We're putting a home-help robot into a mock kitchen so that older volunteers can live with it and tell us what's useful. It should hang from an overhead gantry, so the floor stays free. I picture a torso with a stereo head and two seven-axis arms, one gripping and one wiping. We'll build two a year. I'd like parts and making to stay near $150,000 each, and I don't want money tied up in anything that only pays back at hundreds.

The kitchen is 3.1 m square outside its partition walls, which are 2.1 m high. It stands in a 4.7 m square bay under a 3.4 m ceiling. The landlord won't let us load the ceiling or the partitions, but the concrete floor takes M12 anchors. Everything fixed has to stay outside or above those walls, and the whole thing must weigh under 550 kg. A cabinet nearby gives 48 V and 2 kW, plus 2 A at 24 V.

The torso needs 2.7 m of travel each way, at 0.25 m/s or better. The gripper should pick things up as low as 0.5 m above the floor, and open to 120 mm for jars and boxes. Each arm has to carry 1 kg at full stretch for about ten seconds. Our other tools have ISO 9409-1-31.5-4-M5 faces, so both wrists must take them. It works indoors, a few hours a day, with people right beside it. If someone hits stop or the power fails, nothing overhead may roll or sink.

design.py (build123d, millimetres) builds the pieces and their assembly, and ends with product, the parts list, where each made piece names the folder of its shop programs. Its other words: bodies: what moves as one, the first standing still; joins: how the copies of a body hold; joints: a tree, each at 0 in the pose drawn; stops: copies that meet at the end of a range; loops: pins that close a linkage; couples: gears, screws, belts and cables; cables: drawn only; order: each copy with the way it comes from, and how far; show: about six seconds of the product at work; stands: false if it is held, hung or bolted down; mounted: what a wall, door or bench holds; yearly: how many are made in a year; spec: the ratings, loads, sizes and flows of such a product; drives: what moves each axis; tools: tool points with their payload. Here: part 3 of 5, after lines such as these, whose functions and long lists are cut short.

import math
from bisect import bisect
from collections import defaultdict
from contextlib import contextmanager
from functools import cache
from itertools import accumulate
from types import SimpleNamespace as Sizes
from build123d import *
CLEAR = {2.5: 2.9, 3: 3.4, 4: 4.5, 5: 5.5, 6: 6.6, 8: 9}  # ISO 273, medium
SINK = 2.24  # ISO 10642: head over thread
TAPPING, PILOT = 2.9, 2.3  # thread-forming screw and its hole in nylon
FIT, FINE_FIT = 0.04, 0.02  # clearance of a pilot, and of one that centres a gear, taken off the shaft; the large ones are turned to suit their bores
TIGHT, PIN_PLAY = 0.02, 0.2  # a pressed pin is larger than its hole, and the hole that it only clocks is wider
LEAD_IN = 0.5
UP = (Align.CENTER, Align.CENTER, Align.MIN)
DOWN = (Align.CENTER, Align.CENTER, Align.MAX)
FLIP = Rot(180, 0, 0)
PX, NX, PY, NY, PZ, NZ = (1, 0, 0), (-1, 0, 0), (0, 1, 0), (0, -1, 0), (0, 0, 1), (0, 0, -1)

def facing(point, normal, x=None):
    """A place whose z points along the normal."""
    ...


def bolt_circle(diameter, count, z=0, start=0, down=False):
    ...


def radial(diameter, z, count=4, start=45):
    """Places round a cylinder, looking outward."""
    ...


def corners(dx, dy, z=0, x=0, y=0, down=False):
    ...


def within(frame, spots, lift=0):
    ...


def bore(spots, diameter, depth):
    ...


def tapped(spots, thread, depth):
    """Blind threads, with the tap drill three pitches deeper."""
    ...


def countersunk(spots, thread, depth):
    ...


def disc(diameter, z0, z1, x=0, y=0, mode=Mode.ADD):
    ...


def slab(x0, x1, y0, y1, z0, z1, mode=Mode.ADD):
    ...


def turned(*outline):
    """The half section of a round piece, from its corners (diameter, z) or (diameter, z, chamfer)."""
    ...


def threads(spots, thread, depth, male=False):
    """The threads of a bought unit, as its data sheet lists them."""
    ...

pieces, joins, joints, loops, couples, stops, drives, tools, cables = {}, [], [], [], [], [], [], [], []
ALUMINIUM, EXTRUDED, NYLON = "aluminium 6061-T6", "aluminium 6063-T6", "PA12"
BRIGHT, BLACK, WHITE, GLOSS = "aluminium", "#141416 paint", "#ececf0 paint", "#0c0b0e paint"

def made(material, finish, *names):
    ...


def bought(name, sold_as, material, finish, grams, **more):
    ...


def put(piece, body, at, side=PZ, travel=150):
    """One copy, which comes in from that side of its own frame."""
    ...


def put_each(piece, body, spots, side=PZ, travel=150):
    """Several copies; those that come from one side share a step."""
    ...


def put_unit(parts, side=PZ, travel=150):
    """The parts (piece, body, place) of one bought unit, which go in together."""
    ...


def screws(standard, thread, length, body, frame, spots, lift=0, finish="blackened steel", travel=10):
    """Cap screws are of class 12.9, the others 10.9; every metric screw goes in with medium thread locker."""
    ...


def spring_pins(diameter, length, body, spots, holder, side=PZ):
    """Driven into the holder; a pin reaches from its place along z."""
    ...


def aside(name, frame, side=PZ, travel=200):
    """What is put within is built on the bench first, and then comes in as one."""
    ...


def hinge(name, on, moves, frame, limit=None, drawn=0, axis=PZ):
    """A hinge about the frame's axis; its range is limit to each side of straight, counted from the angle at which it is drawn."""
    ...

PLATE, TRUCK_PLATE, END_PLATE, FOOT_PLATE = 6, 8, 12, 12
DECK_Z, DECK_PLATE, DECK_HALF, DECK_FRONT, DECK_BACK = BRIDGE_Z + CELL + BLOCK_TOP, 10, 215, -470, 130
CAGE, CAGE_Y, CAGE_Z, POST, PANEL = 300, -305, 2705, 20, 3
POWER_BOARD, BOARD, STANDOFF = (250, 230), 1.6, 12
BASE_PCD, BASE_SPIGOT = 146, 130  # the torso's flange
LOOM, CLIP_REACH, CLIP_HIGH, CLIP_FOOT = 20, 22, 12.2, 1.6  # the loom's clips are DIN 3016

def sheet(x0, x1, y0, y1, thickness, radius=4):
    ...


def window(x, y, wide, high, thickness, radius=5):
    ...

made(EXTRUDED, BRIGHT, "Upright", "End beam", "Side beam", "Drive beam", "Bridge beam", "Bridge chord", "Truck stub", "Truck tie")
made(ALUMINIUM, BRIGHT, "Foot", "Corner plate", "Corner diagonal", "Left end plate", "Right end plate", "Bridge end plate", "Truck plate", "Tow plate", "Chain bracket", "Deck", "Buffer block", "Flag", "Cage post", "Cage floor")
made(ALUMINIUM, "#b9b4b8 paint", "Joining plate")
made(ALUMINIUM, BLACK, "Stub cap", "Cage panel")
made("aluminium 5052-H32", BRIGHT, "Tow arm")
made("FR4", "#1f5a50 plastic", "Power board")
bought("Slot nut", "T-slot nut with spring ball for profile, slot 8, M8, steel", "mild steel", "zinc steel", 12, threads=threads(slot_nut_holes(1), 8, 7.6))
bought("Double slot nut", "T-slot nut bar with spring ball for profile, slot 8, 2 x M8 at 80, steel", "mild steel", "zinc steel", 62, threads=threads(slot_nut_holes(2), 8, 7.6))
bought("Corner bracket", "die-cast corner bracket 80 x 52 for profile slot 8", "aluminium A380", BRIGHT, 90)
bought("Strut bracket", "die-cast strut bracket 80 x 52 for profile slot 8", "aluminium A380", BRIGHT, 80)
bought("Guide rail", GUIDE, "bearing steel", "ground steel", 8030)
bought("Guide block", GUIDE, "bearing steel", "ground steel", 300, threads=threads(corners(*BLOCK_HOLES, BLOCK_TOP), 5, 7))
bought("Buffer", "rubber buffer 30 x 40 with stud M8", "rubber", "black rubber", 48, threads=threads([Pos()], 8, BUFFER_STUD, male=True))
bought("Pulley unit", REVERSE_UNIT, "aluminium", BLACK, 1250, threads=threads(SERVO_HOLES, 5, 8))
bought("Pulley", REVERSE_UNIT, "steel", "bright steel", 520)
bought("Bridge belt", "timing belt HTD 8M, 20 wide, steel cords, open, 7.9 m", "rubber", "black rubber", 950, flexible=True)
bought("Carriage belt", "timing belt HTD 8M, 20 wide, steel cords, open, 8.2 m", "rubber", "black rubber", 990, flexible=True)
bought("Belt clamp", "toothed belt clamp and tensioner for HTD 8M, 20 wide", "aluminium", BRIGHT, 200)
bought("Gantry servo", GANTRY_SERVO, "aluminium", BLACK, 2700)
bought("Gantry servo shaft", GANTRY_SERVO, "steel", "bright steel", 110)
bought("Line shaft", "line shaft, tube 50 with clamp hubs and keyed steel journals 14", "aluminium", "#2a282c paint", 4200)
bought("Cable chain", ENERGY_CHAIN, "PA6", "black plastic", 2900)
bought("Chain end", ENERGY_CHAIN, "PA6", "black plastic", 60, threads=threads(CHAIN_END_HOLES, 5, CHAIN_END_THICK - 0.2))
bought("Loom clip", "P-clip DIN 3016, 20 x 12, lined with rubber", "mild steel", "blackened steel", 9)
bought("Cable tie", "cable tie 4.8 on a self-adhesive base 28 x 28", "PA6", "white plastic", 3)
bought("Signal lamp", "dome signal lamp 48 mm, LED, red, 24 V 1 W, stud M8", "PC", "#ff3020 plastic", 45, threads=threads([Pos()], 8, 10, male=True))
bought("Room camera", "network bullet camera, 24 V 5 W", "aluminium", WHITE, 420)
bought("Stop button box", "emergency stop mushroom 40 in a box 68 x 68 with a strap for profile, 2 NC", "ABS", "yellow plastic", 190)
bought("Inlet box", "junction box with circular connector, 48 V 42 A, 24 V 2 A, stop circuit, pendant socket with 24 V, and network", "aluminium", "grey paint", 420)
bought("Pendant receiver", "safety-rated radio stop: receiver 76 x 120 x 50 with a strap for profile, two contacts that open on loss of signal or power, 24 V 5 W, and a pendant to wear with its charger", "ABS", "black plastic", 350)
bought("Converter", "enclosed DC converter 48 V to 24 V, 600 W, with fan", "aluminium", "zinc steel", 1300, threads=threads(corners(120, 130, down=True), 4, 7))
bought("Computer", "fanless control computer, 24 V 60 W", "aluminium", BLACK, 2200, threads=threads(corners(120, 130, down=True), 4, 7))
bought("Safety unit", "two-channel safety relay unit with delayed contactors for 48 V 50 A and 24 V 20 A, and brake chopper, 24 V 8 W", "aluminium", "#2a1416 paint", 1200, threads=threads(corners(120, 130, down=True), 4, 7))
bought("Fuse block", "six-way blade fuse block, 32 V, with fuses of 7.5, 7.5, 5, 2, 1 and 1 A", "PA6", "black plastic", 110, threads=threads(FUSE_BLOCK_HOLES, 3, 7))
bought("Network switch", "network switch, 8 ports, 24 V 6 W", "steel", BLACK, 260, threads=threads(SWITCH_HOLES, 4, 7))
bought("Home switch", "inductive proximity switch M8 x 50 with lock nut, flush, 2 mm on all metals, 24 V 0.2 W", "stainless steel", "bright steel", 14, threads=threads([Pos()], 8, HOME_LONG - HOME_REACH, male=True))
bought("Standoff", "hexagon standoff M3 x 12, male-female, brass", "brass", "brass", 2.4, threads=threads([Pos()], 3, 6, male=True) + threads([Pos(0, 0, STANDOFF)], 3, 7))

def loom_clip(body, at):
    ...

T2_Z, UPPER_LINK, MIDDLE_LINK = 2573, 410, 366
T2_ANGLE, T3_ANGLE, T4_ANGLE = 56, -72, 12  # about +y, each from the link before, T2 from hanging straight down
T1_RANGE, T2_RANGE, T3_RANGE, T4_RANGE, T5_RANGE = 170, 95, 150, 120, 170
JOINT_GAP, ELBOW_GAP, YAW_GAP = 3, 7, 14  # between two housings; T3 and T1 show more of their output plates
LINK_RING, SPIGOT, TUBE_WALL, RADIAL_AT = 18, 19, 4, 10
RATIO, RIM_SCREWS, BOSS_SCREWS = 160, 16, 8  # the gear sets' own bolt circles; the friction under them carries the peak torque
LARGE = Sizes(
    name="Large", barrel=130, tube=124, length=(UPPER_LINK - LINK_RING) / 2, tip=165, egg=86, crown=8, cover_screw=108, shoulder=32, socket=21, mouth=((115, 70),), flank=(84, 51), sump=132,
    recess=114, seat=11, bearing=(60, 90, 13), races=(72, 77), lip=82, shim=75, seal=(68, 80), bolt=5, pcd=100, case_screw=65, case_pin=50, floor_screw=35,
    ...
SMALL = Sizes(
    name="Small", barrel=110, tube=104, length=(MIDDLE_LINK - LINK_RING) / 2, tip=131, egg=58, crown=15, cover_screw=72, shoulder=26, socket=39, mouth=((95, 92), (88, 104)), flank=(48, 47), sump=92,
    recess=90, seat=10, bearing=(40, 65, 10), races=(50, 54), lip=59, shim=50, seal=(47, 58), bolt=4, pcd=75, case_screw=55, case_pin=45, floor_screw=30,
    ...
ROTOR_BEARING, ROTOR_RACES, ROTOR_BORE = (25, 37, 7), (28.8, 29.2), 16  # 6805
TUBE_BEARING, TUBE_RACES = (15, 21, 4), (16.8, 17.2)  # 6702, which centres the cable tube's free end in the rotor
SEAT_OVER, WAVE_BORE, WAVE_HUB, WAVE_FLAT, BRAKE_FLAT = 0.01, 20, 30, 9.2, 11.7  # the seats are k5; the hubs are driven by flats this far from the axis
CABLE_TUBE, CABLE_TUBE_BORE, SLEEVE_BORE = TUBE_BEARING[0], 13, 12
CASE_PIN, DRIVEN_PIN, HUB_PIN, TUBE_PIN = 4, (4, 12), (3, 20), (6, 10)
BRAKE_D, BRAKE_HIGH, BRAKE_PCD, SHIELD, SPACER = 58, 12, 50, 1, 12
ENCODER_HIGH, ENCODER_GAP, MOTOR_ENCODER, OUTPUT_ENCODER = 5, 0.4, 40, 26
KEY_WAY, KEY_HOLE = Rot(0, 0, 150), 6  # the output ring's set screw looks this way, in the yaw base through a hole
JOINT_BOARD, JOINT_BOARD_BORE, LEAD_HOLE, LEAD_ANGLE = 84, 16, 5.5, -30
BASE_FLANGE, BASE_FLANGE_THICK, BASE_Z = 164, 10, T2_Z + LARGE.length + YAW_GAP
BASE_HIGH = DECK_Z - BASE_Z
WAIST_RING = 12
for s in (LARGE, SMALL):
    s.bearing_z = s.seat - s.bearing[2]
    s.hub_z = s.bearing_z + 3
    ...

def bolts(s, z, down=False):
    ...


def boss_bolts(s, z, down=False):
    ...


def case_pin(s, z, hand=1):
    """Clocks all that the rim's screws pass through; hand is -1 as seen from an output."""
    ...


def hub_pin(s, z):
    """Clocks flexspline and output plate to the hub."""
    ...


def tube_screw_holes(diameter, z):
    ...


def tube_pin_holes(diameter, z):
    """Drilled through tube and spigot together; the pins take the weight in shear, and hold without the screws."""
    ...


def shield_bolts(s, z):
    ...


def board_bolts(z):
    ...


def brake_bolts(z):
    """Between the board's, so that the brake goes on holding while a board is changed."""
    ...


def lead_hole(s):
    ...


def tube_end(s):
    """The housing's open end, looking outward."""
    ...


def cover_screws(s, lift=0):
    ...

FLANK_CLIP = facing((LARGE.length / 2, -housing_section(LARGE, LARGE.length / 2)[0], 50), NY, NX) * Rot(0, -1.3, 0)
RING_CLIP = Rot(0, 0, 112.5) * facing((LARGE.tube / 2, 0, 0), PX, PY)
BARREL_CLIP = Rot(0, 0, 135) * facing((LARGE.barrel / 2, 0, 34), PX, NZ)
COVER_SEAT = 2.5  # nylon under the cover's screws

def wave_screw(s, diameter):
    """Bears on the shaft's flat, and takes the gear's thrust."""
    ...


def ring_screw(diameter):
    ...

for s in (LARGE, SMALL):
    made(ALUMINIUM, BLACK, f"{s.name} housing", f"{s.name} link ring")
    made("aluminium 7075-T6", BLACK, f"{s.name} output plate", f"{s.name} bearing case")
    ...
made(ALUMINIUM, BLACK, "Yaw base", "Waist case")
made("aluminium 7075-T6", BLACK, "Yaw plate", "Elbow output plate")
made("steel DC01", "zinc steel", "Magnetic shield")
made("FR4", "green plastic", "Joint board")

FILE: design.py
pieces["Rotor bearing inner ring"], pieces["Rotor bearing outer ring"] = {"bought": "BEARING 6805"}, {"bought": "BEARING 6805"}
for name, grams in (("Tube bearing inner ring", 1.2), ("Tube bearing outer ring", 2.4)):
    bought(name, "thin-section ball bearing 6702, 15 x 21 x 4, shielded", "bearing steel", "ground steel", grams)
RING_BRAKE = "spring-applied ring brake 2.8 N m, 24 V 8 W, bore 25 with a flat, 58 x 12"
bought("Brake", RING_BRAKE, "mild steel S235", "zinc steel", 135)
bought("Brake disc", RING_BRAKE, "steel hub with linings", "black linings", 25)
for name, inside, outside, grams in (("Motor encoder ring", ROTOR_BEARING[0], MOTOR_ENCODER, 24), ("Output encoder ring", CABLE_TUBE, OUTPUT_ENCODER, 11)):
    bought(name, f"magnetic encoder ring {outside} on a hub for a set screw, bore {inside}, absolute 18 bit", "stainless steel", "black plastic", grams, threads=threads(ring_screw(outside), 3, (outside - inside) / 2))
bought("Lead sleeve", f"nylon tube {LEAD_HOLE} x {LEAD_HOLE - 1}, cut to length", "PA6", "white plastic", 0.1)
bought("Encoder reader", "two-track absolute encoder read head, 3.3 V 0.1 W", "FR4", "black plastic", 1)
bought("Spacer", f"aluminium round spacer M3 x {SPACER}, plain, outside 6", "aluminium", BRIGHT, 0.7)


# ---------------------------------------------------------------- Torso: assembly

T1 = Pos(0, 0, BASE_Z) * Rot(0, 0, -90)
NECK_Y = -LARGE.tube / 2  # mating faces, from the yaw axis
UPPER_Y = NECK_Y - JOINT_GAP
MIDDLE_FACE_Y = UPPER_Y + ELBOW_GAP
LOWER_Y = MIDDLE_FACE_Y - JOINT_GAP
T2 = Pos(0, 0, T2_Z) * Rot(0, T2_ANGLE, 0)  # each with -z along its link
T3 = T2 * Pos(0, 0, -UPPER_LINK) * Rot(0, T3_ANGLE, 0)
T4 = T3 * Pos(0, 0, -MIDDLE_LINK) * Rot(0, T4_ANGLE, 0)
T5 = T4 * Pos(0, LOWER_Y - SMALL.tube / 2, -SMALL.length - WAIST_RING)
WAIST = T5 * Rot(0, 0, -90)  # T5's case, with its plugs toward the lower link's cover
NECK = facing((0, NECK_Y, T2_Z), PY, PZ)
UPPER_ROOT, UPPER_END = [T2 * facing((0, UPPER_Y, -z), NY, x) for z, x in ((0, NZ), (UPPER_LINK, PZ))]
MIDDLE_ROOT, MIDDLE_END = [T3 * facing((0, MIDDLE_FACE_Y, -z), PY, x) for z, x in ((0, NZ), (MIDDLE_LINK, PZ))]
LOWER_ROOT = T4 * facing((0, LOWER_Y, 0), NY, NZ)
CLIPS = [("neck", NECK * FLANK_CLIP), ("upper link", UPPER_ROOT * tube_end(LARGE) * Pos(0, 0, LINK_RING / 2) * RING_CLIP), ("upper link", UPPER_END * BARREL_CLIP)]


def output_of(housing, gap):
    """The frame of the drive's output that turns this housing."""
    return housing * Pos(0, 0, -gap) * FLIP


def ball_bearing(piece, outer, inner, at):
    return put_unit([(f"{piece} outer ring", outer, at), (f"{piece} inner ring", inner, at)], PZ, 80)


def build_drive(name, s, case, at, housing, moves, output, plate, limit, drawn, speed, axis=PZ):
    """A torso drive in the housing at that place: motor and gear from the cover's side, bearing and output from the other."""
    rotor, piece = f"{name} rotor", lambda what: f"{s.name} {what}"
    spring_pins(CASE_PIN, s.case_pin, case, within(at, case_pin(s, s.case_z + 4 - s.case_pin)), housing)
    with aside(f"{name} bearing", at, NZ):
        holder = put(piece("bearing case"), case, at)
        joins.append([put(piece("lip seal"), case, at, NZ), holder, "press"])
        put_unit([(piece("roller outer ring"), case, at), (piece("roller inner ring"), moves, output)])
        with aside(f"{name} hub", at):
            hub = put(piece("hub"), moves, output)
            spring_pins(*HUB_PIN, moves, within(output, hub_pin(s, (s.hub_z + s.flex_z - HUB_PIN[1]) / 2)), hub)
            joins.append([tube := put(piece("cable tube"), moves, output), hub, "press"])
            joins.append([put(piece("cable sleeve"), moves, output), tube, "glue"])
            put(piece("shim"), moves, output, NZ)
    flex = put(piece("flexspline"), moves, output)
    put(piece("circular spline"), case, at)
    with aside(f"{name} motor", at):
        holder = put(piece("motor case"), case, at)
        joins.append([stator := put(piece("stator"), case, at), holder, "glue"])
        front = ball_bearing("Rotor bearing", case, rotor, at * Pos(0, 0, s.front_bearing_z))
        with aside(f"{name} shaft", at):
            shaft = put(piece("rotor shaft"), rotor, at)
            joins.append([magnets := put(piece("magnet ring"), rotor, at), shaft, "glue"])
            joins.append([ball_bearing("Tube bearing", rotor, moves, at * Pos(0, 0, s.encoder_z - TUBE_BEARING[2]))[0], shaft, "press"])
        rear = ball_bearing("Rotor bearing", case, rotor, at * Pos(0, 0, s.rear_bearing_z))
        shield = put(piece("end shield"), case, at)
        joins.append([put("Lead sleeve", case, at * lead_hole(s), PZ, 20), shield, "glue"])
        screws("ISO10642", 3, 10, case, at, shield_bolts(s, s.brake_z))
        wave = put(piece("wave generator"), rotor, at, NZ)
        screws("ISO4026", 3, 6, rotor, at, wave_screw(s, 2 * WAVE_FLAT - FIT), 6)
        joins.extend([hub, shaft, "press"] for hub in (front[1], rear[1], wave))
        brake = at * Pos(0, 0, s.brake_z)
        put_unit([("Brake", case, brake), ("Brake disc", rotor, brake)])
        put("Magnetic shield", case, brake * Pos(0, 0, BRAKE_HIGH))
        put("Motor encoder ring", rotor, ring := at * Pos(0, 0, s.motor_ring_z) * Rot(0, 0, 180))
        screws("ISO4026", 3, 6, rotor, ring, ring_screw(2 * BRAKE_FLAT - FIT), 6)
        screws("ISO7380", 3, 18, case, brake, brake_bolts(BRAKE_HIGH + SHIELD))
    screws("ISO10642", s.bolt, s.case_screw, case, at, bolts(s, s.bearing_z - 3, down=True))
    put(plate, moves, output, NZ)
    screws("ISO4762", s.boss_bolt, s.hub_screw, moves, output, boss_bolts(s, s.hub_seat, down=True))
    put("Output encoder ring", moves, ring := at * Pos(0, 0, s.output_ring_z) * KEY_WAY)
    screws("ISO4026", 3, 4, moves, ring, ring_screw(CABLE_TUBE - SEAT_OVER), 4)
    put_each("Spacer", case, within(at, board_bolts(s.encoder_z)))
    with aside(f"{name} board", at):
        board = at * Pos(0, 0, s.board_z)
        joins.append([put("Joint board", case, board), put("Encoder reader", case, board, NZ), "solder"])
    screws("ISO7380", 3, 30, case, at, board_bolts(s.board_z + BOARD))
    hinge(name, case, moves, at, limit, drawn, axis)
    hinge(rotor, case, rotor, at, axis=axis)
    couples.append({"follows": rotor, "drive": name, "ratio": -RATIO, "between": [wave, flex], "unit": True})
    drives.append({"joint": name, "by": [stator, magnets], "rated": s.rated, "peak": s.peak, "speed": speed, "brake": True})


def fasten_tube(s, body, at, housing):
    end = at * tube_end(s)
    screws("ISO10642", 5, 10, body, end, tube_screw_holes(s.tube, -RADIAL_AT))
    spring_pins(*TUBE_PIN, body, within(end, tube_pin_holes(s.tube, -RADIAL_AT), -TUBE_PIN[1]), housing)


def build_link(s, body, root, end, length):
    """The housing on the output before it, the ring, and the housing for the next drive."""
    first = driven_housing(s, body, root, length)
    put(f"{s.name} link ring", body, root * tube_end(s) * Pos(0, 0, LINK_RING / 2))
    fasten_tube(s, body, root, first)
    fasten_tube(s, body, end, second := put(f"{s.name} housing", body, end, NX))
    return second


def driven_housing(s, body, at, length):
    with aside(f"{body} root", at):
        housing = put(f"{s.name} housing", body, at)
        spring_pins(*DRIVEN_PIN, body, within(at, case_pin(s, s.seat - 5)), housing, NZ)
    screws("ISO4762", s.bolt, length, body, at, bolts(s, s.spline_z), travel=80)
    return housing


def build_torso():
    build_drive("T1", LARGE, "carriage", T1, put("Yaw base", "carriage", T1), "neck", T1, "Yaw plate", T1_RANGE, 0, 30)
    fasten_tube(LARGE, "neck", NECK, housing := put("Large housing", "neck", NECK, NX))
    build_drive("T2", LARGE, "neck", NECK, housing, "upper link", output_of(UPPER_ROOT, JOINT_GAP), "Large output plate", T2_RANGE, T2_ANGLE, 30)
    housing = build_link(LARGE, "upper link", UPPER_ROOT, UPPER_END, LARGE.floor_screw)
    build_drive("T3", LARGE, "upper link", UPPER_END, housing, "middle link", output_of(MIDDLE_ROOT, ELBOW_GAP), "Elbow output plate", T3_RANGE, T3_ANGLE, 30, NZ)
    for body, at in CLIPS:
        loom_clip(body, at)
    housing = build_link(SMALL, "middle link", MIDDLE_ROOT, MIDDLE_END, SMALL.floor_screw + 5)
    build_drive("T4", SMALL, "middle link", MIDDLE_END, housing, "lower link", output_of(LOWER_ROOT, JOINT_GAP), "Small output plate", T4_RANGE, T4_ANGLE, 30)
    housing = driven_housing(SMALL, "lower link", LOWER_ROOT, SMALL.floor_screw)
    with aside("waist unit", T5, NZ):
        build_drive("T5", SMALL, "lower link", WAIST, put("Waist case", "lower link", WAIST), "chest", T5, "Small output plate", T5_RANGE, 0, 45)
    fasten_tube(SMALL, "lower link", LOWER_ROOT, housing)


def fit_covers():
    for s, body, at in ((LARGE, "neck", NECK), (LARGE, "upper link", UPPER_ROOT), (LARGE, "upper link", UPPER_END),
                        (SMALL, "middle link", MIDDLE_ROOT), (SMALL, "middle link", MIDDLE_END), (SMALL, "lower link", LOWER_ROOT)):
        put(f"{s.name} cover", body, at)
        screws("ISO7380", 3, 8, body, at, cover_screws(s, COVER_SEAT), travel=30)


def hoist_torso():
    """The torso is built and tried on the bench, and then bolted under the deck."""
    with aside("torso", T1, NZ, 400):
        build_torso()
        fit_covers()
    screws("ISO4762", 8, 20, "carriage", T1, bolt_circle(BASE_PCD, 8, BASE_HIGH + DECK_PLATE, 22.5))


# ---------------------------------------------------------------- Actuators of arms and neck

# Disc actuators as sold: the case lies below the joint's plane and the output above it
STOUT = Sizes(d=74.5, half=25, shell=85, collar=88, screw=12, screws=8)
SLIM = Sizes(d=58, half=21, shell=63, collar=66, screw=10, screws=4)
FLANGE, COLLAR, RIM_SCREW, RIM_THREAD = 3, 19, 12, 8  # from the joint's plane: a shell's face, its collar's end and its screws
PRINT_PLAY, SEAT_PLAY, SHELL_WALL = 0.3, 0.2, 2.5
STOUT_RATING, SLIM_RATING, NECK_RATING = (12, 37, 36), (3.6, 7.7, 48), (3, 5, 90)  # N m rated and at peak, degrees a second


def rim_screws(diameter, side=1, count=4):
    return radial(diameter, side * RIM_SCREW, count)


def collar_screws(a, joint, bent=False):
    """A shell that bends away from its collar covers the thread on that side."""
    return within(joint, [at for at in rim_screws(a.collar, 1, a.screws) if not (bent and at.position.X > a.collar / 2 - 1)])


def actuator_half(a, side):
    revolve(turned((0, side * 0.1), (a.shell - 1, side * 0.1), (a.shell - 1, side * FLANGE), (a.d, side * FLANGE), (a.d, side * a.half, 1), (0, side * a.half)), Axis.Z)
    bore(rim_screws(a.d, side, a.screws), 3, RIM_THREAD)
    slab(-3, 3, -12, 12, side * (a.half - 3), side * a.half, Mode.SUBTRACT)  # the flat cable's socket


def make_actuator_case(a):
    with BuildPart() as case:
        actuator_half(a, -1)
        disc(a.d / 2 + 0.06, -RIM_SCREW, 0, mode=Mode.SUBTRACT)
    return case.part


def make_actuator_output(a):
    with BuildPart() as output:
        actuator_half(a, 1)
        disc(a.d / 2, 0.1 - RIM_SCREW, 1)
    return output.part


def actuator_seat(a, joint, bent=False):
    """In a printed piece: the bore for one half of an actuator, with its lead-in and its screws. The joint's z points into the piece."""
    radius = (a.d + SEAT_PLAY) / 2
    revolve(joint * turned((0, 0), (2 * radius + 2, 0), (2 * radius + 2, FLANGE), (2 * radius, FLANGE + 1), (2 * radius, a.half + 0.5), (0, a.half + 0.5)), Axis(joint), mode=Mode.SUBTRACT)
    countersunk(holes := collar_screws(a, joint, bent), 3, 8)
    bore(within(Pos(), holes, 30), SINK * 3 + 1, 29.9)


def collar(a, joint):
    revolve(joint * turned((a.d - 3, FLANGE), (a.collar, FLANGE, 0.6), (a.collar, COLLAR, 1), (a.d - 3, COLLAR)), Axis(joint))


for name, a, sold_as, grams in (
    ("Arm actuator", STOUT, "disc actuator 75 with strain wave gear 136 to 1, encoders, torque sensor, driver and slip ring, 24 V, 12 N m", 570),
    ("Wrist actuator", SLIM, "disc actuator 58 with strain wave gear 110 to 1, encoders, torque sensor, driver and slip ring, 24 V, 3.6 N m", 360),
    ("Neck actuator", SLIM, "disc actuator 58 with strain wave gear 50 to 1, absolute encoder and driver, 24 V, 3 N m", 300),
):
    bought(f"{name} case", sold_as, "aluminium", BLACK, 0.55 * grams, threads=threads(rim_screws(a.d, -1, a.screws), 3, RIM_THREAD))
    bought(f"{name} output", sold_as, "aluminium", BLACK, 0.45 * grams, threads=threads(rim_screws(a.d, 1, a.screws), 3, RIM_THREAD))
pieces["Tool actuator output"] = {**pieces["Wrist actuator output"], "finish": BRIGHT}


# ---------------------------------------------------------------- Chest and head: sizes

CHEST_Y, SHOULDER_Z, SHOULDERS = 100, -144, 128  # the chest's middle from T5, and the planes of A1 from that
BLOCK_D, BLOCK_Z, BLOCK_WALL, BLOCK_FLOOR = SMALL.tube, -76, 4, 8
BLOCK_SEAT = -JOINT_GAP - SMALL.seat
BLOCK_GROOVES, GROOVE_WIDE, GROOVE_DEEP = (-31, -47), 1.5, 0.6  # two lines round the block
BLOCK_SCREWS = [Pos(x, CHEST_Y + y, BLOCK_Z) * FLIP for x, y in ((-45, -65), (45, -65), (-45, 65), (45, 65), (0, -145), (0, 145))]
CHEST_BACK, CHEST_FRONT, CHEST_LOW, CHEST_TOP, CHEST_HALF, CHEST_EDGE = -56, 54, -60, BLOCK_Z - PLATE - SHOULDER_Z, SHOULDERS - FLANGE, 10
PORT_D, PORT_AT, PORT_TILT, GRILLE_DEEP = 120, (-106, 0, -5), 22, 12
FAN, FAN_THICK, FAN_HOLES = 80, 25, 71.5
LOOM_AT, GROMMET, LEAD = 50, 24, 6
CHEEK, CHEEK_FLATS, CHEEK_STEM, CHEEK_PAD = 20, 86, 36, 60  # the shoulder plates
CHEEK_FACE = FLANGE + SHELL_WALL + PRINT_PLAY
CONTROLLER, CONTROLLER_Y, CONTROLLER_HOLES = (72, 56, 24), 64, (60, 44)
PAN_X, PAN_Z, NECK_D, TILT_AT, TILT_Y = -15, -31, 46, (18, -91), -21
PAN_RANGE, TILT_RANGE, TILT_ANGLE = 150, 70, 35
HEAD, HEAD_HIGH, HEAD_EDGE, HEAD_AT, EYES, LENS = 150, 58, 14, (2, 0, -75), 94, 40
VENT, VENT_AT = (64, 3), (22, 54)  # a slot over each camera
CAMERA, CAMERA_X, CAMERA_LONG, BAR_SCREWS = 29, 34, 36, 32
YOKE_Y = (TILT_Y - SLIM.half - 4, TILT_Y - FLANGE)

PORT = Pos(PORT_AT) * Rot(0, -90 - PORT_TILT, 0)  # z outward, x upward
LOOM_HOLE = PORT * Pos(PORT_D / 2, 0, -LOOM_AT) * Rot(0, 90, 0)
LEAD_OUT, LEAD_IN_HEAD = (-44, -42), (-34, -12)
CHEEKS = [facing((0, s * SHOULDERS, 0), (0, s, 0), PZ) for s in (-1, 1)]  # z outward, x upward
CHEEK_TOP_HOLES = [facing((CHEST_TOP, y, -CHEEK_FACE - CHEEK / 2), PX) for y in (-20, 20)]
CHEEK_SIDE_HOLES = [Pos(x, y, -CHEEK_FACE) for y in (-9, 9) for x in (-47, 52)]
POST_HOLES = bolt_circle(44, 4, CHEST_TOP - PAN_Z, 45)
YOKE_HOLES = corners(44, 12, HEAD_AT[2] + HEAD_HIGH / 2, y=sum(YOKE_Y) / 2, down=True)
HEAD_BOSSES = [Pos(x, s * y, 0) for x, y in ((-60, 58), (2, 62)) for s in (-1, 1)]
BAR_HOLES = [Pos(CAMERA_X, s * BAR_SCREWS / 2, CAMERA / 2) * FLIP for s in (-1, 1)]
CAMERA_HOLES = [Pos(CAMERA_X + x, 0, CAMERA / 2) for x in (-10, 10)]


# ---------------------------------------------------------------- Chest


def block_outline(inset=0):
    with BuildSketch() as outline:
        with Locations((0, CHEST_Y)):
            SlotCenterToCenter(2 * CHEST_Y, BLOCK_D - 2 * inset, rotation=90)
    return outline.sketch


def block_pocket(beyond=None):
    """Between the bosses of the chest plate's screws; the part beyond the output's recess goes deeper."""
    with BuildSketch() as pocket:
        add(block_outline(BLOCK_WALL))
        with Locations(*[(hole.position.X, hole.position.Y) for hole in BLOCK_SCREWS]):
            Circle(6, mode=Mode.SUBTRACT)
        sharp = lambda v: any(abs(math.hypot(v.X - hole.position.X, v.Y - hole.position.Y) - 6) < 0.01 for hole in BLOCK_SCREWS)
        fillet([v for v in pocket.vertices() if sharp(v) and block_outline(BLOCK_WALL).wire().distance_to(v) < 0.01], 8)
        if beyond:
            with Locations((0, beyond)):
                Rectangle(2 * BLOCK_D, 2 * BLOCK_D, align=(Align.CENTER, Align.MAX), mode=Mode.SUBTRACT)
            fillet(pocket.vertices().group_by(Axis.Y)[0], 8)
    return pocket.sketch


def make_offset_block():
    """Screwed to T5's output, it carries the chest back under the yaw axis."""
    floor, well = BLOCK_SEAT - BLOCK_FLOOR, SMALL.well
    with BuildPart() as block:
        extrude(Plane.XY.offset(BLOCK_Z) * block_outline(), -JOINT_GAP - BLOCK_Z, dir=PZ)
        extrude(Plane.XY.offset(BLOCK_Z) * block_pocket(), floor - BLOCK_Z, dir=PZ, mode=Mode.SUBTRACT)
        extrude(Plane.XY.offset(floor) * block_pocket(BLOCK_D / 2), SMALL.seat, dir=PZ, mode=Mode.SUBTRACT)
        revolve(turned((0, floor), (well, floor), (well, BLOCK_SEAT), (SMALL.recess, BLOCK_SEAT), (SMALL.recess, -JOINT_GAP - LEAD_IN), (SMALL.recess + 2 * LEAD_IN, -JOINT_GAP), (0, -JOINT_GAP)), Axis.Z, mode=Mode.SUBTRACT)
        bore(bolts(SMALL, BLOCK_SEAT), CLEAR[SMALL.bolt], BLOCK_FLOOR)
        bore(case_pin(SMALL, BLOCK_SEAT, -1), DRIVEN_PIN[0], BLOCK_FLOOR)
        tapped(BLOCK_SCREWS, 5, 12)
        for z in BLOCK_GROOVES:
            extrude(Plane.XY.offset(z) * (block_outline(-1) - block_outline(GROOVE_DEEP)), GROOVE_WIDE, dir=PZ, mode=Mode.SUBTRACT)
    return block.part


def controller_holes():
    return corners(*CONTROLLER_HOLES, CONTROLLER[2])


def make_chest_plate():
    """Closes the block from below; the shoulder plates, the neck post and the arms' controllers hang from it."""
    under = Pos(0, 0, -CHEST_TOP)
    with BuildPart() as plate:
        extrude(Pos(0, -CHEST_Y) * block_outline(), PLATE, dir=PZ)
        countersunk(within(Pos(0, -CHEST_Y, -BLOCK_Z), BLOCK_SCREWS), 5, PLATE)
        for cheek in CHEEKS:
            countersunk(within(under * cheek, CHEEK_TOP_HOLES, PLATE), 5, PLATE)
        countersunk(within(under * Pos(PAN_X, 0, PAN_Z), POST_HOLES, PLATE), 4, PLATE)
        bore([Pos(PAN_X, 0, PLATE)], 20, PLATE)
        window(33, 0, 20, 44, PLATE)
        for s in (-1, 1):
            bore(corners(*CONTROLLER_HOLES, y=s * CONTROLLER_Y, down=True), 3, PLATE)
    return plate.part


def cheek_outline():
    flat, stem, low = CHEEK_FLATS / 2, CHEEK_STEM / 2, CHEST_LOW + 8
    corner = flat * math.sqrt(2) - stem
    half = [(CHEST_TOP, CHEEK_PAD / 2), (CHEST_TOP - 10, CHEEK_PAD / 2), (corner, stem), (stem, corner), (-stem, corner), (-corner, stem), (low, stem)]
    with BuildSketch() as outline:
        Polygon(*half, *[(x, -y) for x, y in half[::-1]], align=None)
        fillet(outline.vertices().filter_by(lambda v: abs(abs(v.X) - corner) < 0.01), 6)
    return outline.sketch


def make_shoulder_plate():
    """A ring round the case of A1, with a flat for each of its screws."""
    with BuildPart() as plate:
        extrude(Plane.XY.offset(-CHEEK_FACE) * cheek_outline(), CHEEK, dir=NZ)
        inside, face = STOUT.d + 0.1, -CHEEK_FACE
        revolve(turned((0, face), (inside + 2 * LEAD_IN, face), (inside, face - LEAD_IN), (inside, face - CHEEK), (0, face - CHEEK)), Axis.Z, mode=Mode.SUBTRACT)
        countersunk(rim_screws(CHEEK_FLATS, -1), 3, 8)
        tapped(CHEEK_TOP_HOLES, 5, 10)
        tapped(CHEEK_SIDE_HOLES, 3, 7)
    return plate.part


def make_neck_post():
    """A cup that holds the pan actuator's case."""
    top, inside = CHEST_TOP - PAN_Z, SLIM.d + 0.1
    with BuildPart() as post:
        revolve(turned((inside, FLANGE, LEAD_IN), (SLIM.collar, FLANGE, LEAD_IN), (SLIM.collar, top, LEAD_IN), (26, top), (26, top - 8), (inside, top - 8)), Axis.Z)
        countersunk(rim_screws(SLIM.collar), 3, 8)
        bore(POST_HOLES, 4, 8)
    return post.part


def chest_box(inset, top):
    with BuildPart() as box:
        slab(CHEST_BACK + inset, CHEST_FRONT - inset, inset - CHEST_HALF, CHEST_HALF - inset, CHEST_LOW + inset, top)
        fillet(box.edges().filter_by(lambda edge: edge.center().Z < top - 1), CHEST_EDGE - inset)
    return box.part


def port_tube(inset):
    """Its upper part stops short of the block."""
    with BuildPart() as tube:
        with Locations(PORT * Pos(0, 0, inset)):
            Cylinder(PORT_D / 2 - inset, PORT_D, align=DOWN)
        slab(CHEST_BACK + SHELL_WALL - 0.5 + inset, PORT_D, -PORT_D, PORT_D, -PORT_D, PORT_D, Mode.SUBTRACT)
        if inset:
            slab(CHEST_BACK - 0.5, PORT_D, -PORT_D, PORT_D, CHEST_TOP - 6, PORT_D, Mode.SUBTRACT)
    return tube.part


def port_screws():
    return within(PORT, radial(PORT_D, -GRILLE_DEEP / 2, start=0))


def make_chest_shell(side):
    """The white chest: side 1 is the front half, with the air inlets, and -1 the back, with the fan's port."""
    top = CHEST_TOP - PRINT_PLAY
    with BuildPart() as shell:
        add(chest_box(0, top))
        if side < 0:
            add(port_tube(0))
            add(port_tube(SHELL_WALL), mode=Mode.SUBTRACT)
        add(chest_box(SHELL_WALL, top + 1), mode=Mode.SUBTRACT)
        split(bisect_by=Plane.YZ.offset(side * 0.1), keep=Keep.TOP if side > 0 else Keep.BOTTOM)
        for cheek in CHEEKS:
            holes = [hole for hole in within(cheek, CHEEK_SIDE_HOLES) if hole.position.X * side > 0]
            with Locations(*holes):
                Cylinder(4.5, 1, align=UP)
            bore([cheek], STOUT.d + 1, 8)
            countersunk(within(Pos(), holes, CHEEK_FACE - FLANGE), 3, 4)
        with BuildSketch(Plane.XY.offset(CHEST_LOW)):
            with Locations((PAN_X, 0)):
                Circle(NECK_D / 2 + 1)
                if side < 0:
                    Rectangle(NECK_D, NECK_D + 2, align=(Align.MIN, Align.CENTER))
            if side > 0:
                with Locations(*[(24, s * y) for s in (-1, 1) for y in range(38, 95, 8)]):
                    SlotOverall(32, 4)
            else:
                with Locations(LEAD_OUT):
                    Circle(LEAD / 2 + 0.5)
        extrude(amount=SHELL_WALL + 2, mode=Mode.SUBTRACT)
        if side < 0:
            with Locations(LOOM_HOLE):
                Cylinder(GROMMET / 2 + 3, 8, align=DOWN)
            bore([LOOM_HOLE * Pos(0, 0, 1)], GROMMET, 10)
            bore(within(Pos(), port_screws(), 1), 3.2, 5)
    return shell.part


def make_grommet():
    """Grips the loom where it enters the chest, and snaps behind the wall."""
    with BuildPart() as grommet:
        revolve(turned((LOOM, -11), (GROMMET - 1, -11), (GROMMET + 1.4, -8.4), (GROMMET + 0.2, -8.1), (GROMMET + 0.2, 0), (GROMMET + 5, 0), (GROMMET + 5, 2, 0.8), (LOOM, 2)), Axis.Z)
    return grommet.part


def make_grille():
    """Closes the chest's port and carries the fan."""
    outside = PORT_D - 2 * SHELL_WALL - PRINT_PLAY
    with BuildPart() as grille:
        revolve(turned((0, 0), (outside, 0, LEAD_IN), (outside, -GRILLE_DEEP, LEAD_IN), (outside - 4, -GRILLE_DEEP), (outside - 4, -4), (0, -4)), Axis.Z)
        with Locations(*radial(outside - 2, -GRILLE_DEEP / 2, start=0)):
            Box(GRILLE_DEEP, 9, 8, align=DOWN)
        with BuildSketch() as slots:
            for radius in range(FAN // 2 - 2, 10, -5):
                Circle(radius)
                Circle(radius - 2.5, mode=Mode.SUBTRACT)
            for turn in (45, -45):
                Rectangle(FAN, 4, rotation=turn, mode=Mode.SUBTRACT)
        extrude(amount=-4, mode=Mode.SUBTRACT)
        bore(radial(outside, -GRILLE_DEEP / 2, start=0), PILOT, 10)
        countersunk(corners(FAN_HOLES, FAN_HOLES), 4, 4)
    return grille.part


def make_fan():
    with BuildPart() as fan:
        sheet(-FAN / 2, FAN / 2, -FAN / 2, FAN / 2, FAN_THICK, 5)
        disc(FAN - 4, 0, FAN_THICK, mode=Mode.SUBTRACT)
        disc(32, 1, FAN_THICK - 1)
        with Locations(*[Rot(0, 0, 360 * k / 7) * Pos(FAN / 4 + 7, 0, FAN_THICK / 2) * Rot(40, 0, 0) for k in range(7)]):
            Box(24, 22, 1.2)
        bore(corners(FAN_HOLES, FAN_HOLES, down=True), 4, 10)
    return fan.part


def make_arm_controller():
    with BuildPart() as controller:
        sheet(-CONTROLLER[0] / 2, CONTROLLER[0] / 2, -CONTROLLER[1] / 2, CONTROLLER[1] / 2, CONTROLLER[2])
        with Locations(*corners(CONTROLLER[0], 24, 15)):
            Box(10, 13, 9, mode=Mode.SUBTRACT)
        bore(controller_holes(), CLEAR[3], CONTROLLER[2])
    return controller.part

# ---------------------------------------------------------------- Neck and head

TILT = Pos(TILT_AT[0], 0, TILT_AT[1])
TILT_JOINT = facing((0, TILT_Y, 0), NY, PX)


def make_neck():
    """From the pan actuator's output down to the barrel that holds the tilt actuator's case."""
    barrel, long, cup = TILT * TILT_JOINT * FLIP, NECK_D / 2 - TILT_Y + 2, -SLIM.half - 4
    with BuildPart() as neck:
        revolve(turned((0, -FLANGE), (SLIM.collar, -FLANGE, 0.6), (SLIM.collar, cup, 1), (NECK_D, cup), (NECK_D, TILT_AT[1] - 6, 6), (0, TILT_AT[1] - 6)), Axis.Z)
        revolve(barrel * turned((0, FLANGE), (SLIM.shell, FLANGE), (SLIM.shell, long, 5), (0, long)), Axis(barrel))
        collar(SLIM, barrel)
        bore([barrel * Pos(0, 0, FLANGE)], SLIM.collar + 3, 10)
        disc(NECK_D - 14, TILT_AT[1], cup + 5, mode=Mode.SUBTRACT)
        bore([barrel * Pos(0, 0, long - 5)], SLIM.d - 6, long)
        actuator_seat(SLIM, FLIP)
        actuator_seat(SLIM, barrel)
    return neck.part


def make_head_yoke():
    """A cup on the tilt actuator's output, with a foot for the head."""
    foot, (back, face) = HEAD_AT[2] + HEAD_HIGH / 2, YOKE_Y
    with BuildPart() as yoke:
        revolve(TILT_JOINT * turned((0, FLANGE), (SLIM.collar, FLANGE, 0.6), (SLIM.collar, TILT_Y - back, 2), (0, TILT_Y - back)), Axis(TILT_JOINT))
        with BuildSketch(Plane.XZ.offset(-back - 0.5)):
            Polygon((-20, -18), (-29, foot), (29, foot), (20, -18), align=None)
        extrude(amount=-7)
        slab(-30, 30, back, face, foot, foot + 9)
        actuator_seat(SLIM, TILT_JOINT)
        bore(YOKE_HOLES, PILOT, 8)
    return yoke.part


def head_box(inset):
    with BuildPart() as box:
        with BuildSketch(Plane.YZ):
            RectangleRounded(HEAD - 2 * inset, HEAD_HIGH - 2 * inset, HEAD_EDGE - inset)
        extrude(amount=HEAD / 2 - inset, both=True)
        fillet(box.edges().filter_by(Plane.YZ), 4 - inset)
    return box.part


def make_head_shell(side):
    """The head's upper half (1), which carries the cameras, or its lower half (-1)."""
    wall = side * (HEAD_HIGH / 2 - 1)
    with BuildPart() as shell:
        add(head_box(0))
        add(head_box(SHELL_WALL), mode=Mode.SUBTRACT)
        split(bisect_by=Plane.XY, keep=Keep.TOP if side > 0 else Keep.BOTTOM)
        for boss in HEAD_BOSSES:
            disc(9, min(wall, 0), max(wall, 0), boss.position.X, boss.position.Y)
        bore([facing((HEAD / 2, s * EYES / 2, 0), PX) for s in (-1, 1)], LENS + 0.6, 6)
        if side > 0:
            for hole in BAR_HOLES:
                disc(9, CAMERA / 2 + PANEL, wall, hole.position.X, hole.position.Y)
            bore(within(Pos(0, 0, PANEL), BAR_HOLES) + [boss * FLIP for boss in HEAD_BOSSES], PILOT, 8.5)
            bore(within(Pos(HEAD_AT).inverse(), YOKE_HOLES, SHELL_WALL), 3.2, SHELL_WALL)
            bore([Pos(*LEAD_IN_HEAD, HEAD_HIGH / 2)], LEAD + 1, SHELL_WALL)
            with BuildSketch(Plane.XY.offset(HEAD_HIGH / 2)):
                with Locations(*[(VENT_AT[0], s * VENT_AT[1]) for s in (-1, 1)]):
                    SlotOverall(*VENT)
            extrude(amount=-SHELL_WALL, mode=Mode.SUBTRACT)
        else:
            bore(HEAD_BOSSES, 3.2, SHELL_WALL)
            bore(within(Pos(), HEAD_BOSSES, -SHELL_WALL), 6.2, HEAD_HIGH)
    return shell.part


def make_camera_bar():
    """Keeps the two cameras parallel."""
    with BuildPart() as bar:
        sheet(CAMERA_X - 15, CAMERA_X + 15, -EYES / 2 - 10, EYES / 2 + 10, PANEL)
        bore(within(Pos(0, 0, -CAMERA / 2), BAR_HOLES), 3.2, PANEL)
        for s in (-1, 1):
            bore(within(Pos(0, s * EYES / 2, PANEL - CAMERA / 2), CAMERA_HOLES), CLEAR[3], PANEL)
    return bar.part


def make_camera():
    front = CAMERA_X + CAMERA_LONG / 2
    with BuildPart() as camera:
        slab(front - CAMERA_LONG, front, -CAMERA / 2, CAMERA / 2, -CAMERA / 2, CAMERA / 2)
        lens, long = facing((front, 0, 0), PX), HEAD / 2 + 0.5 - front
        revolve(lens * turned((0, 0), (28, 0), (28, 8), (LENS, 10), (LENS, long, 0.5), (LENS - 5, long), (LENS - 10, long - 2), (14, long - 0.8), (0, long - 0.4)), Axis(lens))
        bore(CAMERA_HOLES, 3, 6)
    return camera.part


made(ALUMINIUM, BLACK, "Offset block", "Chest plate")
made(ALUMINIUM, BRIGHT, "Shoulder plate", "Neck post", "Camera bar")
made(NYLON, WHITE, "Chest front", "Chest back", "Head top", "Head bottom")
made(NYLON, BLACK, "Grille", "Neck", "Head yoke")
bought("Fan", "axial fan 80 x 25 with threaded corners, 24 V 2 W", "PBT", "black plastic", 75, threads=threads(corners(FAN_HOLES, FAN_HOLES, down=True), 4, 10))
bought("Arm controller", "seven-axis arm controller with two-channel stop input, 24 V 100 W, Ethernet and RS-485", "aluminium", "grey paint", 130)
bought("Grommet", "strain relief grommet, cable 20, hole 24", "rubber", "black rubber", 4)
bought("Camera", "machine vision camera 29 x 29 with wide-angle lens, 24 V 3 W", "aluminium", "#0a0a0c paint", 95, threads=threads(CAMERA_HOLES, 3, 6))

CHEST = T5 * Pos(0, CHEST_Y, SHOULDER_Z)
PAN = CHEST * Pos(PAN_X, 0, PAN_Z)
YOKE = PAN * TILT * Rot(0, TILT_ANGLE, 0)
FACE = YOKE * Pos(HEAD_AT)


def actuator(name, piece, on, moves, case, output, rating, limit=None, drawn=0, shows=None):
    parts = put_unit([(f"{piece} case", on, case), (f"{shows or piece} output", moves, output)], PZ, 60)
    hinge(name, on, moves, case, limit, drawn)
    drives.append({"joint": name, "by": parts, **dict(zip(("rated", "peak", "speed"), rating)), "brake": False})


def neck_actuator(name, on, moves, case, output, limit, drawn=0):
    actuator(name, "Neck actuator", on, moves, case, output, NECK_RATING, limit, drawn)
    screws("ISO10642", 3, SLIM.screw, on, case, rim_screws(SLIM.collar, -1))


def output_screws(a, body, output):
    screws("ISO10642", 3, a.screw, body, output, rim_screws(a.collar))


def build_chest():
    body, plate = "chest", CHEST * Pos(0, 0, CHEST_TOP)
    with aside("block", T5, NZ):
        block = put("Offset block", body, T5)
        spring_pins(*DRIVEN_PIN, body, within(T5, case_pin(SMALL, BLOCK_SEAT + 5 - DRIVEN_PIN[1], -1)), block)
    screws("ISO4762", SMALL.bolt, 16, body, T5, bolts(SMALL, BLOCK_SEAT - BLOCK_FLOOR, down=True))
    with aside("chest frame", CHEST, NZ):
        put("Chest plate", body, plate)
        put_each("Shoulder plate", body, within(CHEST, CHEEKS), NX)
        screws("ISO10642", 5, 14, body, CHEST, [hole for cheek in CHEEKS for hole in within(cheek, CHEEK_TOP_HOLES, PLATE)])
        put("Neck post", body, PAN, NZ)
        screws("ISO10642", 4, 12, body, PAN, POST_HOLES, PLATE)
    screws("ISO10642", 5, 16, body, T5, BLOCK_SCREWS, PLATE)
    controllers = [plate * Pos(0, s * CONTROLLER_Y) * FLIP for s in (-1, 1)]
    put_each("Arm controller", body, controllers)
    screws("ISO7380", 3, 28, body, Pos(), [hole for at in controllers for hole in within(at, controller_holes())])
    for arm, _ in ARMS:
        case, output = arm_frames(arm)[:2]
        with aside(f"{arm} shoulder", case, PZ, 60):
            actuator(f"{arm} A1", "Arm actuator", body, f"{arm} shoulder", case, output, STOUT_RATING)
            fit_shell(arm, 0)
        screws("ISO10642", 3, STOUT.screw, body, case, rim_screws(CHEEK_FLATS, -1))
    neck_actuator("head pan", body, "head neck", PAN * FLIP, PAN * FLIP, PAN_RANGE)
    put("Neck", "head neck", PAN, NZ)
    output_screws(SLIM, "head neck", PAN * FLIP)
    neck_actuator("head tilt", "head neck", "head", PAN * TILT * TILT_JOINT, YOKE * TILT_JOINT, TILT_RANGE, -TILT_ANGLE)
    for piece, side in (("Chest front", 1), ("Chest back", -1)):
        shell = put(piece, body, CHEST, (side, 0, 0))
        screws("ISO10642", 3, 8, body, CHEST, [hole for cheek in CHEEKS for hole in within(cheek, CHEEK_SIDE_HOLES, CHEEK_FACE - FLANGE) if hole.position.X * side > 0])
    joins.append([put("Grommet", body, CHEST * LOOM_HOLE, PZ, 30), shell, "snap"])
    with aside("fan", port := CHEST * PORT):
        put("Grille", body, port)
        put("Fan", body, port * Pos(0, 0, -4) * FLIP)
        screws("ISO10642", 4, 12, body, port, corners(FAN_HOLES, FAN_HOLES))
    screws("TAPPING", TAPPING, 9.5, body, CHEST, port_screws())


def build_head():
    body = "head"
    put("Head yoke", body, YOKE, NY)
    output_screws(SLIM, body, YOKE * TILT_JOINT)
    put("Head top", body, FACE, NZ)
    screws("TAPPING", TAPPING, 9.5, body, YOKE, YOKE_HOLES, SHELL_WALL)
    with aside("cameras", FACE, NZ):
        put("Camera bar", body, FACE * Pos(0, 0, CAMERA / 2))
        cameras = [FACE * Pos(0, s * EYES / 2, 0) for s in (-1, 1)]
        put_each("Camera", body, cameras, NZ)
        screws("ISO7380", 3, 8, body, Pos(), [hole for at in cameras for hole in within(at, CAMERA_HOLES, PANEL)])
    screws("TAPPING", TAPPING, 9.5, body, FACE, BAR_HOLES)
    put("Head bottom", body, FACE, NZ)
    screws("TAPPING", TAPPING, 9.5, body, FACE, [boss * FLIP for boss in HEAD_BOSSES], SHELL_WALL)


# ---------------------------------------------------------------- Arms: sizes

SHOULDER, UPPER_ARM, FOREARM, WRIST = 130, 225, 220, 104  # from a pitch axis to the plane of the next roll joint
A2_RANGE, A4_RANGE, A6_RANGE = 133, 150, 115
ARMS = (("wiper", (109, -73, 67, 75, -156, -43, -147)), ("gripper", (13, 67, -105, -79, 52, -26, 152)))

# A shell bends from its collar on the pitch axis (z) into a tube along x. Each row is a section of the polygon that guides it:
# x and z of the underside, x and z of the back, half the width, how full it is (2 is an ellipse), and the wall, which is thickest in the neck
STOUT_HEAD = [(42.5, 4, -42.5, 4, 42.5, 2, 4.5), (42.5, 7, -42.5, 26, 42.5, 2, 4.5), (43, 9.5, -42, 46, 42.5, 2.1, 6), (45, 10.5, -14, 47, 42.5, 2.4, 7)]
SHOULDER_ROWS = STOUT_HEAD + [(50, 10, 20, 46, 41, 2.4, 9), (59, 6, 52, 44, 36, 2.2, 10), (78, -14, 78, 42.5, 35, 2, 9), (98, -42.5, 98, 42.5, 42.5, 2, 4.5), (112, -42.5, 111, 42.5, 42.5, 2, 4)]
UPPER_ARM_ROWS = STOUT_HEAD + [(51, 10.5, 22, 47, 42, 2.5, 8), (68, 9, 62, 46, 37, 2.4, 9), (105, -6, 105, 44, 35, 2.2, 8), (150, -33, 150, 42.5, 39, 2, 5), (186, -42.5, 186, 42.5, 42.5, 2, 3.5), (206, -42.5, 206, 42.5, 42.5, 2, 3.5)]
FOREARM_ROWS = STOUT_HEAD + [(51, 10.5, 22, 46, 41, 2.5, 8), (68, 9, 62, 43, 34, 2.4, 8), (105, -6, 105, 38, 30, 2.2, 7), (150, -26, 150, 33, 29, 2, 4.5), (184, -31.5, 184, 31.5, 31.5, 2, 3), (202, -31.5, 202, 31.5, 31.5, 2, 2)]
WRIST_ROWS = [(31.5, 4, -31.5, 4, 31.5, 2, 2), (31.5, 7, -31.5, 24, 31.5, 2, 2), (32, 9, -31, 39, 31.5, 2.1, 3.5), (33.5, 10, -10, 40, 31.5, 2.4, 4), (37, 9.5, 16, 39, 31.5, 2.5, 5),
              (44, 6, 40, 35, 27, 2.3, 6), (56, -12, 56, 31.5, 27, 2.1, 5), (72, -31.5, 72, 31.5, 31.5, 2, 2), (88, -31.5, 88, 31.5, 31.5, 2, 2)]

ADAPTER_TOP, SENSOR_D, SENSOR_TOP, SENSOR_PCD = 27, 66, 70, 44
TOOL_NECK_D, TOOL_Z, TOOL_PCD, TOOL_PILOT = 42, 90, 31.5, 20  # ISO 9409-1-31.5-4-M5
TOOL_PIN = (5, 28)  # clocks the tool to the sensor, through the neck
PAYLOAD = 1.3

# The gripper lies with its fingers toward +y, from the tool neck's face. Each finger and its guide rod make a parallelogram,
# so the pads stay parallel; the tips do not also curl round the work
PALM, PALM_BACK, PALM_FRONT, PALM_THICK, PALM_WALL, PALM_FLOOR, PALM_CORNER = 82, 6.2, 85, 50, 2, 3, 11
SIDE_PLATE, SIDE_PLATE_Y, SIDE_PLATE_THICK, TOOL_BRACKET, TOOL_BRACKET_EAR = 76, 45, 3, 3, 14
PIVOT_X, PIVOT_Y, PIVOT_PIN, TIE_X, TIE_Y = 29, 74, 6, 31, 13
PLATE_SCREWS = [(0, 11.5), (-10, PIVOT_Y), (10, PIVOT_Y)]
FINGER, FINGER_SHUT, FINGER_RANGE = 75, 15, (-1, 60)  # as drawn the fingers lean inward and the pads touch; the last degree squeezes them
FINGER_HALF, FINGER_EYE, FINGER_FORK, FINGER_WEB, FINGER_SHOULDER, TONGUE, TONGUE_EYE = 21.5, 6.5, 12, 14, 62, 18, 4.5
TIP_LONG, TIP_WIDE, TIP_BACK, PAD, KNUCKLE_PIN = 43.5, 30, 11.5, (38, 26, 3), (4, 30)
ROD, ROD_EYE, ROD_HOLE, ROD_AT, ROD_PINS = 4, 7, 3.1, (8, -3), ((3, 20), (3, 30))  # the rod's pins lie this far from the finger's
SERVO, SERVO_AXIS, SERVO_SCREWS, SERVO_SHAFT, SERVO_KEY = (46.5, 28.5, 34), 11.25, (24, 22), 8, 2
MODULE, PINION_TEETH, SECTOR_TEETH, BACKLASH, GEAR_Z, GEAR_WIDE = 1, 20, 40, 0.08, 12.5, 5  # the pinion turns one sector, and through an idler the other
SECTOR_FAN, TANG, TANG_ANGLE, TANG_PIN, IDLER_PIN = (-1, 7), 15, -126, (3, 16), (5, 20)
SECTOR_PLAY = 0.4  # over the sector's plate, in the finger's printed slot
BUSH, BUSH_LONG, BUSH_FLANGE = 10, 5.5, 15
GEAR_X = MODULE * PINION_TEETH / 2
MESH = math.degrees(math.acos((PIVOT_X - GEAR_X) / (MODULE * (PINION_TEETH + SECTOR_TEETH) / 2)))  # the slope of the line from pinion to pivot
GEAR_Y = PIVOT_Y - (PIVOT_X - GEAR_X) * math.tan(math.radians(MESH))
KNUCKLE_X, KNUCKLE_Y = PIVOT_X - FINGER * math.sin(math.radians(FINGER_SHUT)), PIVOT_Y + FINGER * math.cos(math.radians(FINGER_SHUT))
STEM, HOLDER_HIGH, WIPER, WIPER_THICK = 16, 18, (125, 85), 28
PEG_SLOT = 1  # the spigot centres the holder, and the stem's peg only clocks it, in a radial slot this much longer than wide


# ---------------------------------------------------------------- Arms: shells


def smoothed(rows, count=40):
    """Rounds the corners of the guiding polygon, and takes sections from it: closer together round the head."""
    mix = lambda a, b, t: tuple(u + (v - u) * t for u, v in zip(a, b))
    for _ in range(4):
        rows = [rows[0], *[mix(a, b, t) for a, b in zip(rows, rows[1:]) for t in (0.25, 0.75)], rows[-1]]
    run = [0, *accumulate(math.dist(a[:2], b[:2]) + math.dist(a[2:4], b[2:4]) * (1 + max(-a[2], 0) / 12) for a, b in zip(rows, rows[1:]))]
    spots = [(bisect(run, at := run[-1] * k / count) - 1, at) for k in range(count)]
    return [mix(rows[i], rows[i + 1], (at - run[i]) / (run[i + 1] - run[i])) for i, at in spots] + rows[-1:]


def inside_of(rows):
    """The rows of the room in a shell, which runs out at both ends."""
    inner = []
    for k, row in enumerate(rows):
        before, after = rows[max(k - 1, 0)], rows[min(k + 1, len(rows) - 1)]
        moved, wall = [], row[6]
        for i, side in ((0, -1), (2, 1)):
            run = Vector(after[i] - before[i], after[i + 1] - before[i + 1]).normalized()
            past = (k == len(rows) - 1) - (k == 0)
            moved += [row[i] + side * wall * run.Y + past * run.X, row[i + 1] - side * wall * run.X + past * run.Y]
        inner.append((*moved, row[4] - wall, row[5]))
    return inner


def shell_section(x0, z0, x1, z1, half, full, count=5):
    """Four quarters, each with its ends square to the section's axes."""
    middle, quarters = Vector(x0 + x1, 0, z0 + z1) / 2, []
    spokes = [Vector(x0 - x1, 0, z0 - z1) / 2, Vector(0, half, 0), Vector(x1 - x0, 0, z1 - z0) / 2, Vector(0, -half, 0)]
    turns = [(math.cos(math.pi / 2 * k / count), math.sin(math.pi / 2 * k / count)) for k in range(count + 1)]
    for u, v in zip(spokes, spokes[1:] + spokes[:1]):
        points = [middle + (u * cos + v * sin) * (cos ** full + sin ** full) ** (-1 / full) for cos, sin in turns]
        quarters.append(Edge.make_spline(points, [v * (math.pi / 2 / count), u * (-math.pi / 2 / count)], parameters=list(range(count + 1)), scale=False))
    return Wire(quarters)


def roll_end(length):
    """The joint at a shell's tube, looking into the shell."""
    return facing((length, 0, 0), NX, PZ)


def make_arm_shell(rows, length, head, tube):
    end, radius = length - FLANGE - 1, tube.shell / 2
    rows = smoothed(rows + [(end, -radius, end, radius, radius, 2, rows[-1][6])])
    with BuildPart() as shell:
        add(Solid.make_loft([shell_section(*row[:6]) for row in rows]))
        add(Solid.make_loft([shell_section(*row) for row in inside_of(rows)]), mode=Mode.SUBTRACT)
        for a, joint, bent in ((head, Pos(), True), (tube, roll_end(length), False)):
            collar(a, joint)
            actuator_seat(a, joint, bent)
    return shell.part


# ---------------------------------------------------------------- Tools


def sensor_holes(z):
    return bolt_circle(SENSOR_PCD, 4, z, 0, down=True)


def tool_holes(z):
    return bolt_circle(TOOL_PCD, 4, z, 45)


def tool_pin(z):
    return bolt_circle(TOOL_PCD, 1, z)


def make_tool_adapter():
    """A cup on the output of A7, which carries the force sensor."""
    inside, floor = SLIM.d + 0.1, SLIM.half + 1
    with BuildPart() as adapter:
        revolve(turned((inside, FLANGE, LEAD_IN), (SLIM.collar, FLANGE, LEAD_IN), (SLIM.collar, ADAPTER_TOP, LEAD_IN), (26, ADAPTER_TOP), (26, floor), (inside, floor)), Axis.Z)
        countersunk(rim_screws(SLIM.collar), 3, 8)
        countersunk(sensor_holes(floor), 4, ADAPTER_TOP - floor)
    return adapter.part


def make_force_sensor():
    low, top = ADAPTER_TOP, SENSOR_TOP
    with BuildPart() as sensor:
        revolve(turned((10, low - 2), (26 - FIT, low - 2, LEAD_IN), (26 - FIT, low), (SENSOR_D, low, 1), (SENSOR_D, top - 9), (SENSOR_D - 2, top - 9), (SENSOR_D - 2, top - 8), (SENSOR_D, top - 8),
                       (SENSOR_D, top, 2), (TOOL_PILOT, top), (TOOL_PILOT, top - 4), (10, top - 4)), Axis.Z)
        bore(sensor_holes(low), 4, 8)
        bore(tool_holes(top), 5, 10)
        bore(tool_pin(top), TOOL_PIN[0] + FIT, 5)
        bore(radial(SENSOR_D, low + 18, 6, 30), 5, 2)
    return sensor.part


def make_tool_neck():
    low, pilot = SENSOR_TOP, TOOL_PILOT - FIT
    with BuildPart() as neck:
        revolve(turned((10, low - 3), (pilot, low - 3, LEAD_IN), (pilot, low), (TOOL_NECK_D, low, LEAD_IN), (TOOL_NECK_D, TOOL_Z, LEAD_IN), (pilot, TOOL_Z), (pilot, TOOL_Z + 3, LEAD_IN), (10, TOOL_Z + 3)), Axis.Z)
        bore(tool_holes(TOOL_Z), CLEAR[5], TOOL_Z - low)
        bore(tool_pin(TOOL_Z), TOOL_PIN[0], TOOL_Z - low)
    return neck.part


PALM_FACE = facing((0, 0, 0), PY, PX)
SERVO_AT = Pos(GEAR_X, GEAR_Y, PALM_FLOOR - PALM_THICK / 2) * Rot(0, 0, 90)
PINION_AT = Pos(GEAR_X, GEAR_Y, GEAR_Z) * Rot(0, 0, MESH + 180 / PINION_TEETH)
IDLER_AT = Pos(-GEAR_X, GEAR_Y, GEAR_Z) * Rot(0, 0, 180 - MESH)


def servo_holes():
    return corners(*SERVO_SCREWS, x=-SERVO_SCREWS[0] / 2 - 8, down=True)


def on_both_sides(x, y, z):
    return [Pos(s * x, y, z) for s in (-1, 1)]


def handed(hand):
    """Turns what is drawn for the right finger over to the left."""
    return Rot(0, 90 - 90 * hand, 0)


def finger_at(hand):
    return Pos(hand * PIVOT_X, PIVOT_Y, 0) * Rot(0, 0, hand * FINGER_SHUT)


def sector_at(hand):
    """The right sector has a tooth on the line of centres, and the left one a gap."""
    return Pos(hand * PIVOT_X, PIVOT_Y, GEAR_Z + GEAR_WIDE / 2) * handed(hand) * Rot(0, 0, 180 + MESH - (hand < 0) * 180 / SECTOR_TEETH) * Pos(0, 0, -GEAR_WIDE / 2)


def tang_pin(hand):
    """In the finger's own axes."""
    at = (finger_at(hand).inverse() * sector_at(hand) * Rot(0, 0, TANG_ANGLE) * Pos(TANG, 0, 0)).position
    return Pos(at.X, at.Y, FINGER_HALF)


def make_tool_bracket():
    """A U of sheet that stays on the tool neck; the gripper comes off it whole, by the four screws in its ears."""
    t, half, inner, ear = TOOL_BRACKET, SIDE_PLATE / 2, PALM_THICK / 2 + SIDE_PLATE_THICK, TOOL_BRACKET_EAR / 2
    with BuildPart() as bracket:
        with BuildSketch(Plane.YZ) as section:
            Polygon((0, -inner - t), (TIE_Y + ear, -inner - t), (TIE_Y + ear, -inner), (t, -inner), (t, inner), (TIE_Y + ear, inner), (TIE_Y + ear, inner + t), (0, inner + t), align=None)
            for y, radius in ((0, 2 * t), (t, t)):
                fillet(section.vertices().filter_by(lambda v: abs(v.X - y) < 0.01 and abs(abs(v.Y) - inner - t + y) < 0.01), radius)
        extrude(amount=half, both=True)
        for s in (-1, 1):
            slab(ear - TIE_X, TIE_X - ear, 0, TIE_Y + ear, s * (inner - t), s * (inner + t), Mode.SUBTRACT)
        fillet(bracket.edges().filter_by(Axis.Z).group_by(Axis.Y)[-1], ear - 1)
        bore(on_both_sides(TIE_X, TIE_Y, inner + t), CLEAR[3], 2 * (inner + t))
        for holes, diameter in ((tool_holes(t), CLEAR[5]), (tool_pin(t), TOOL_PIN[0] + PIN_PLAY), ([Pos(0, 0, t)], TOOL_PILOT + PIN_PLAY)):
            bore(within(PALM_FACE, holes), diameter, t)
    return bracket.part
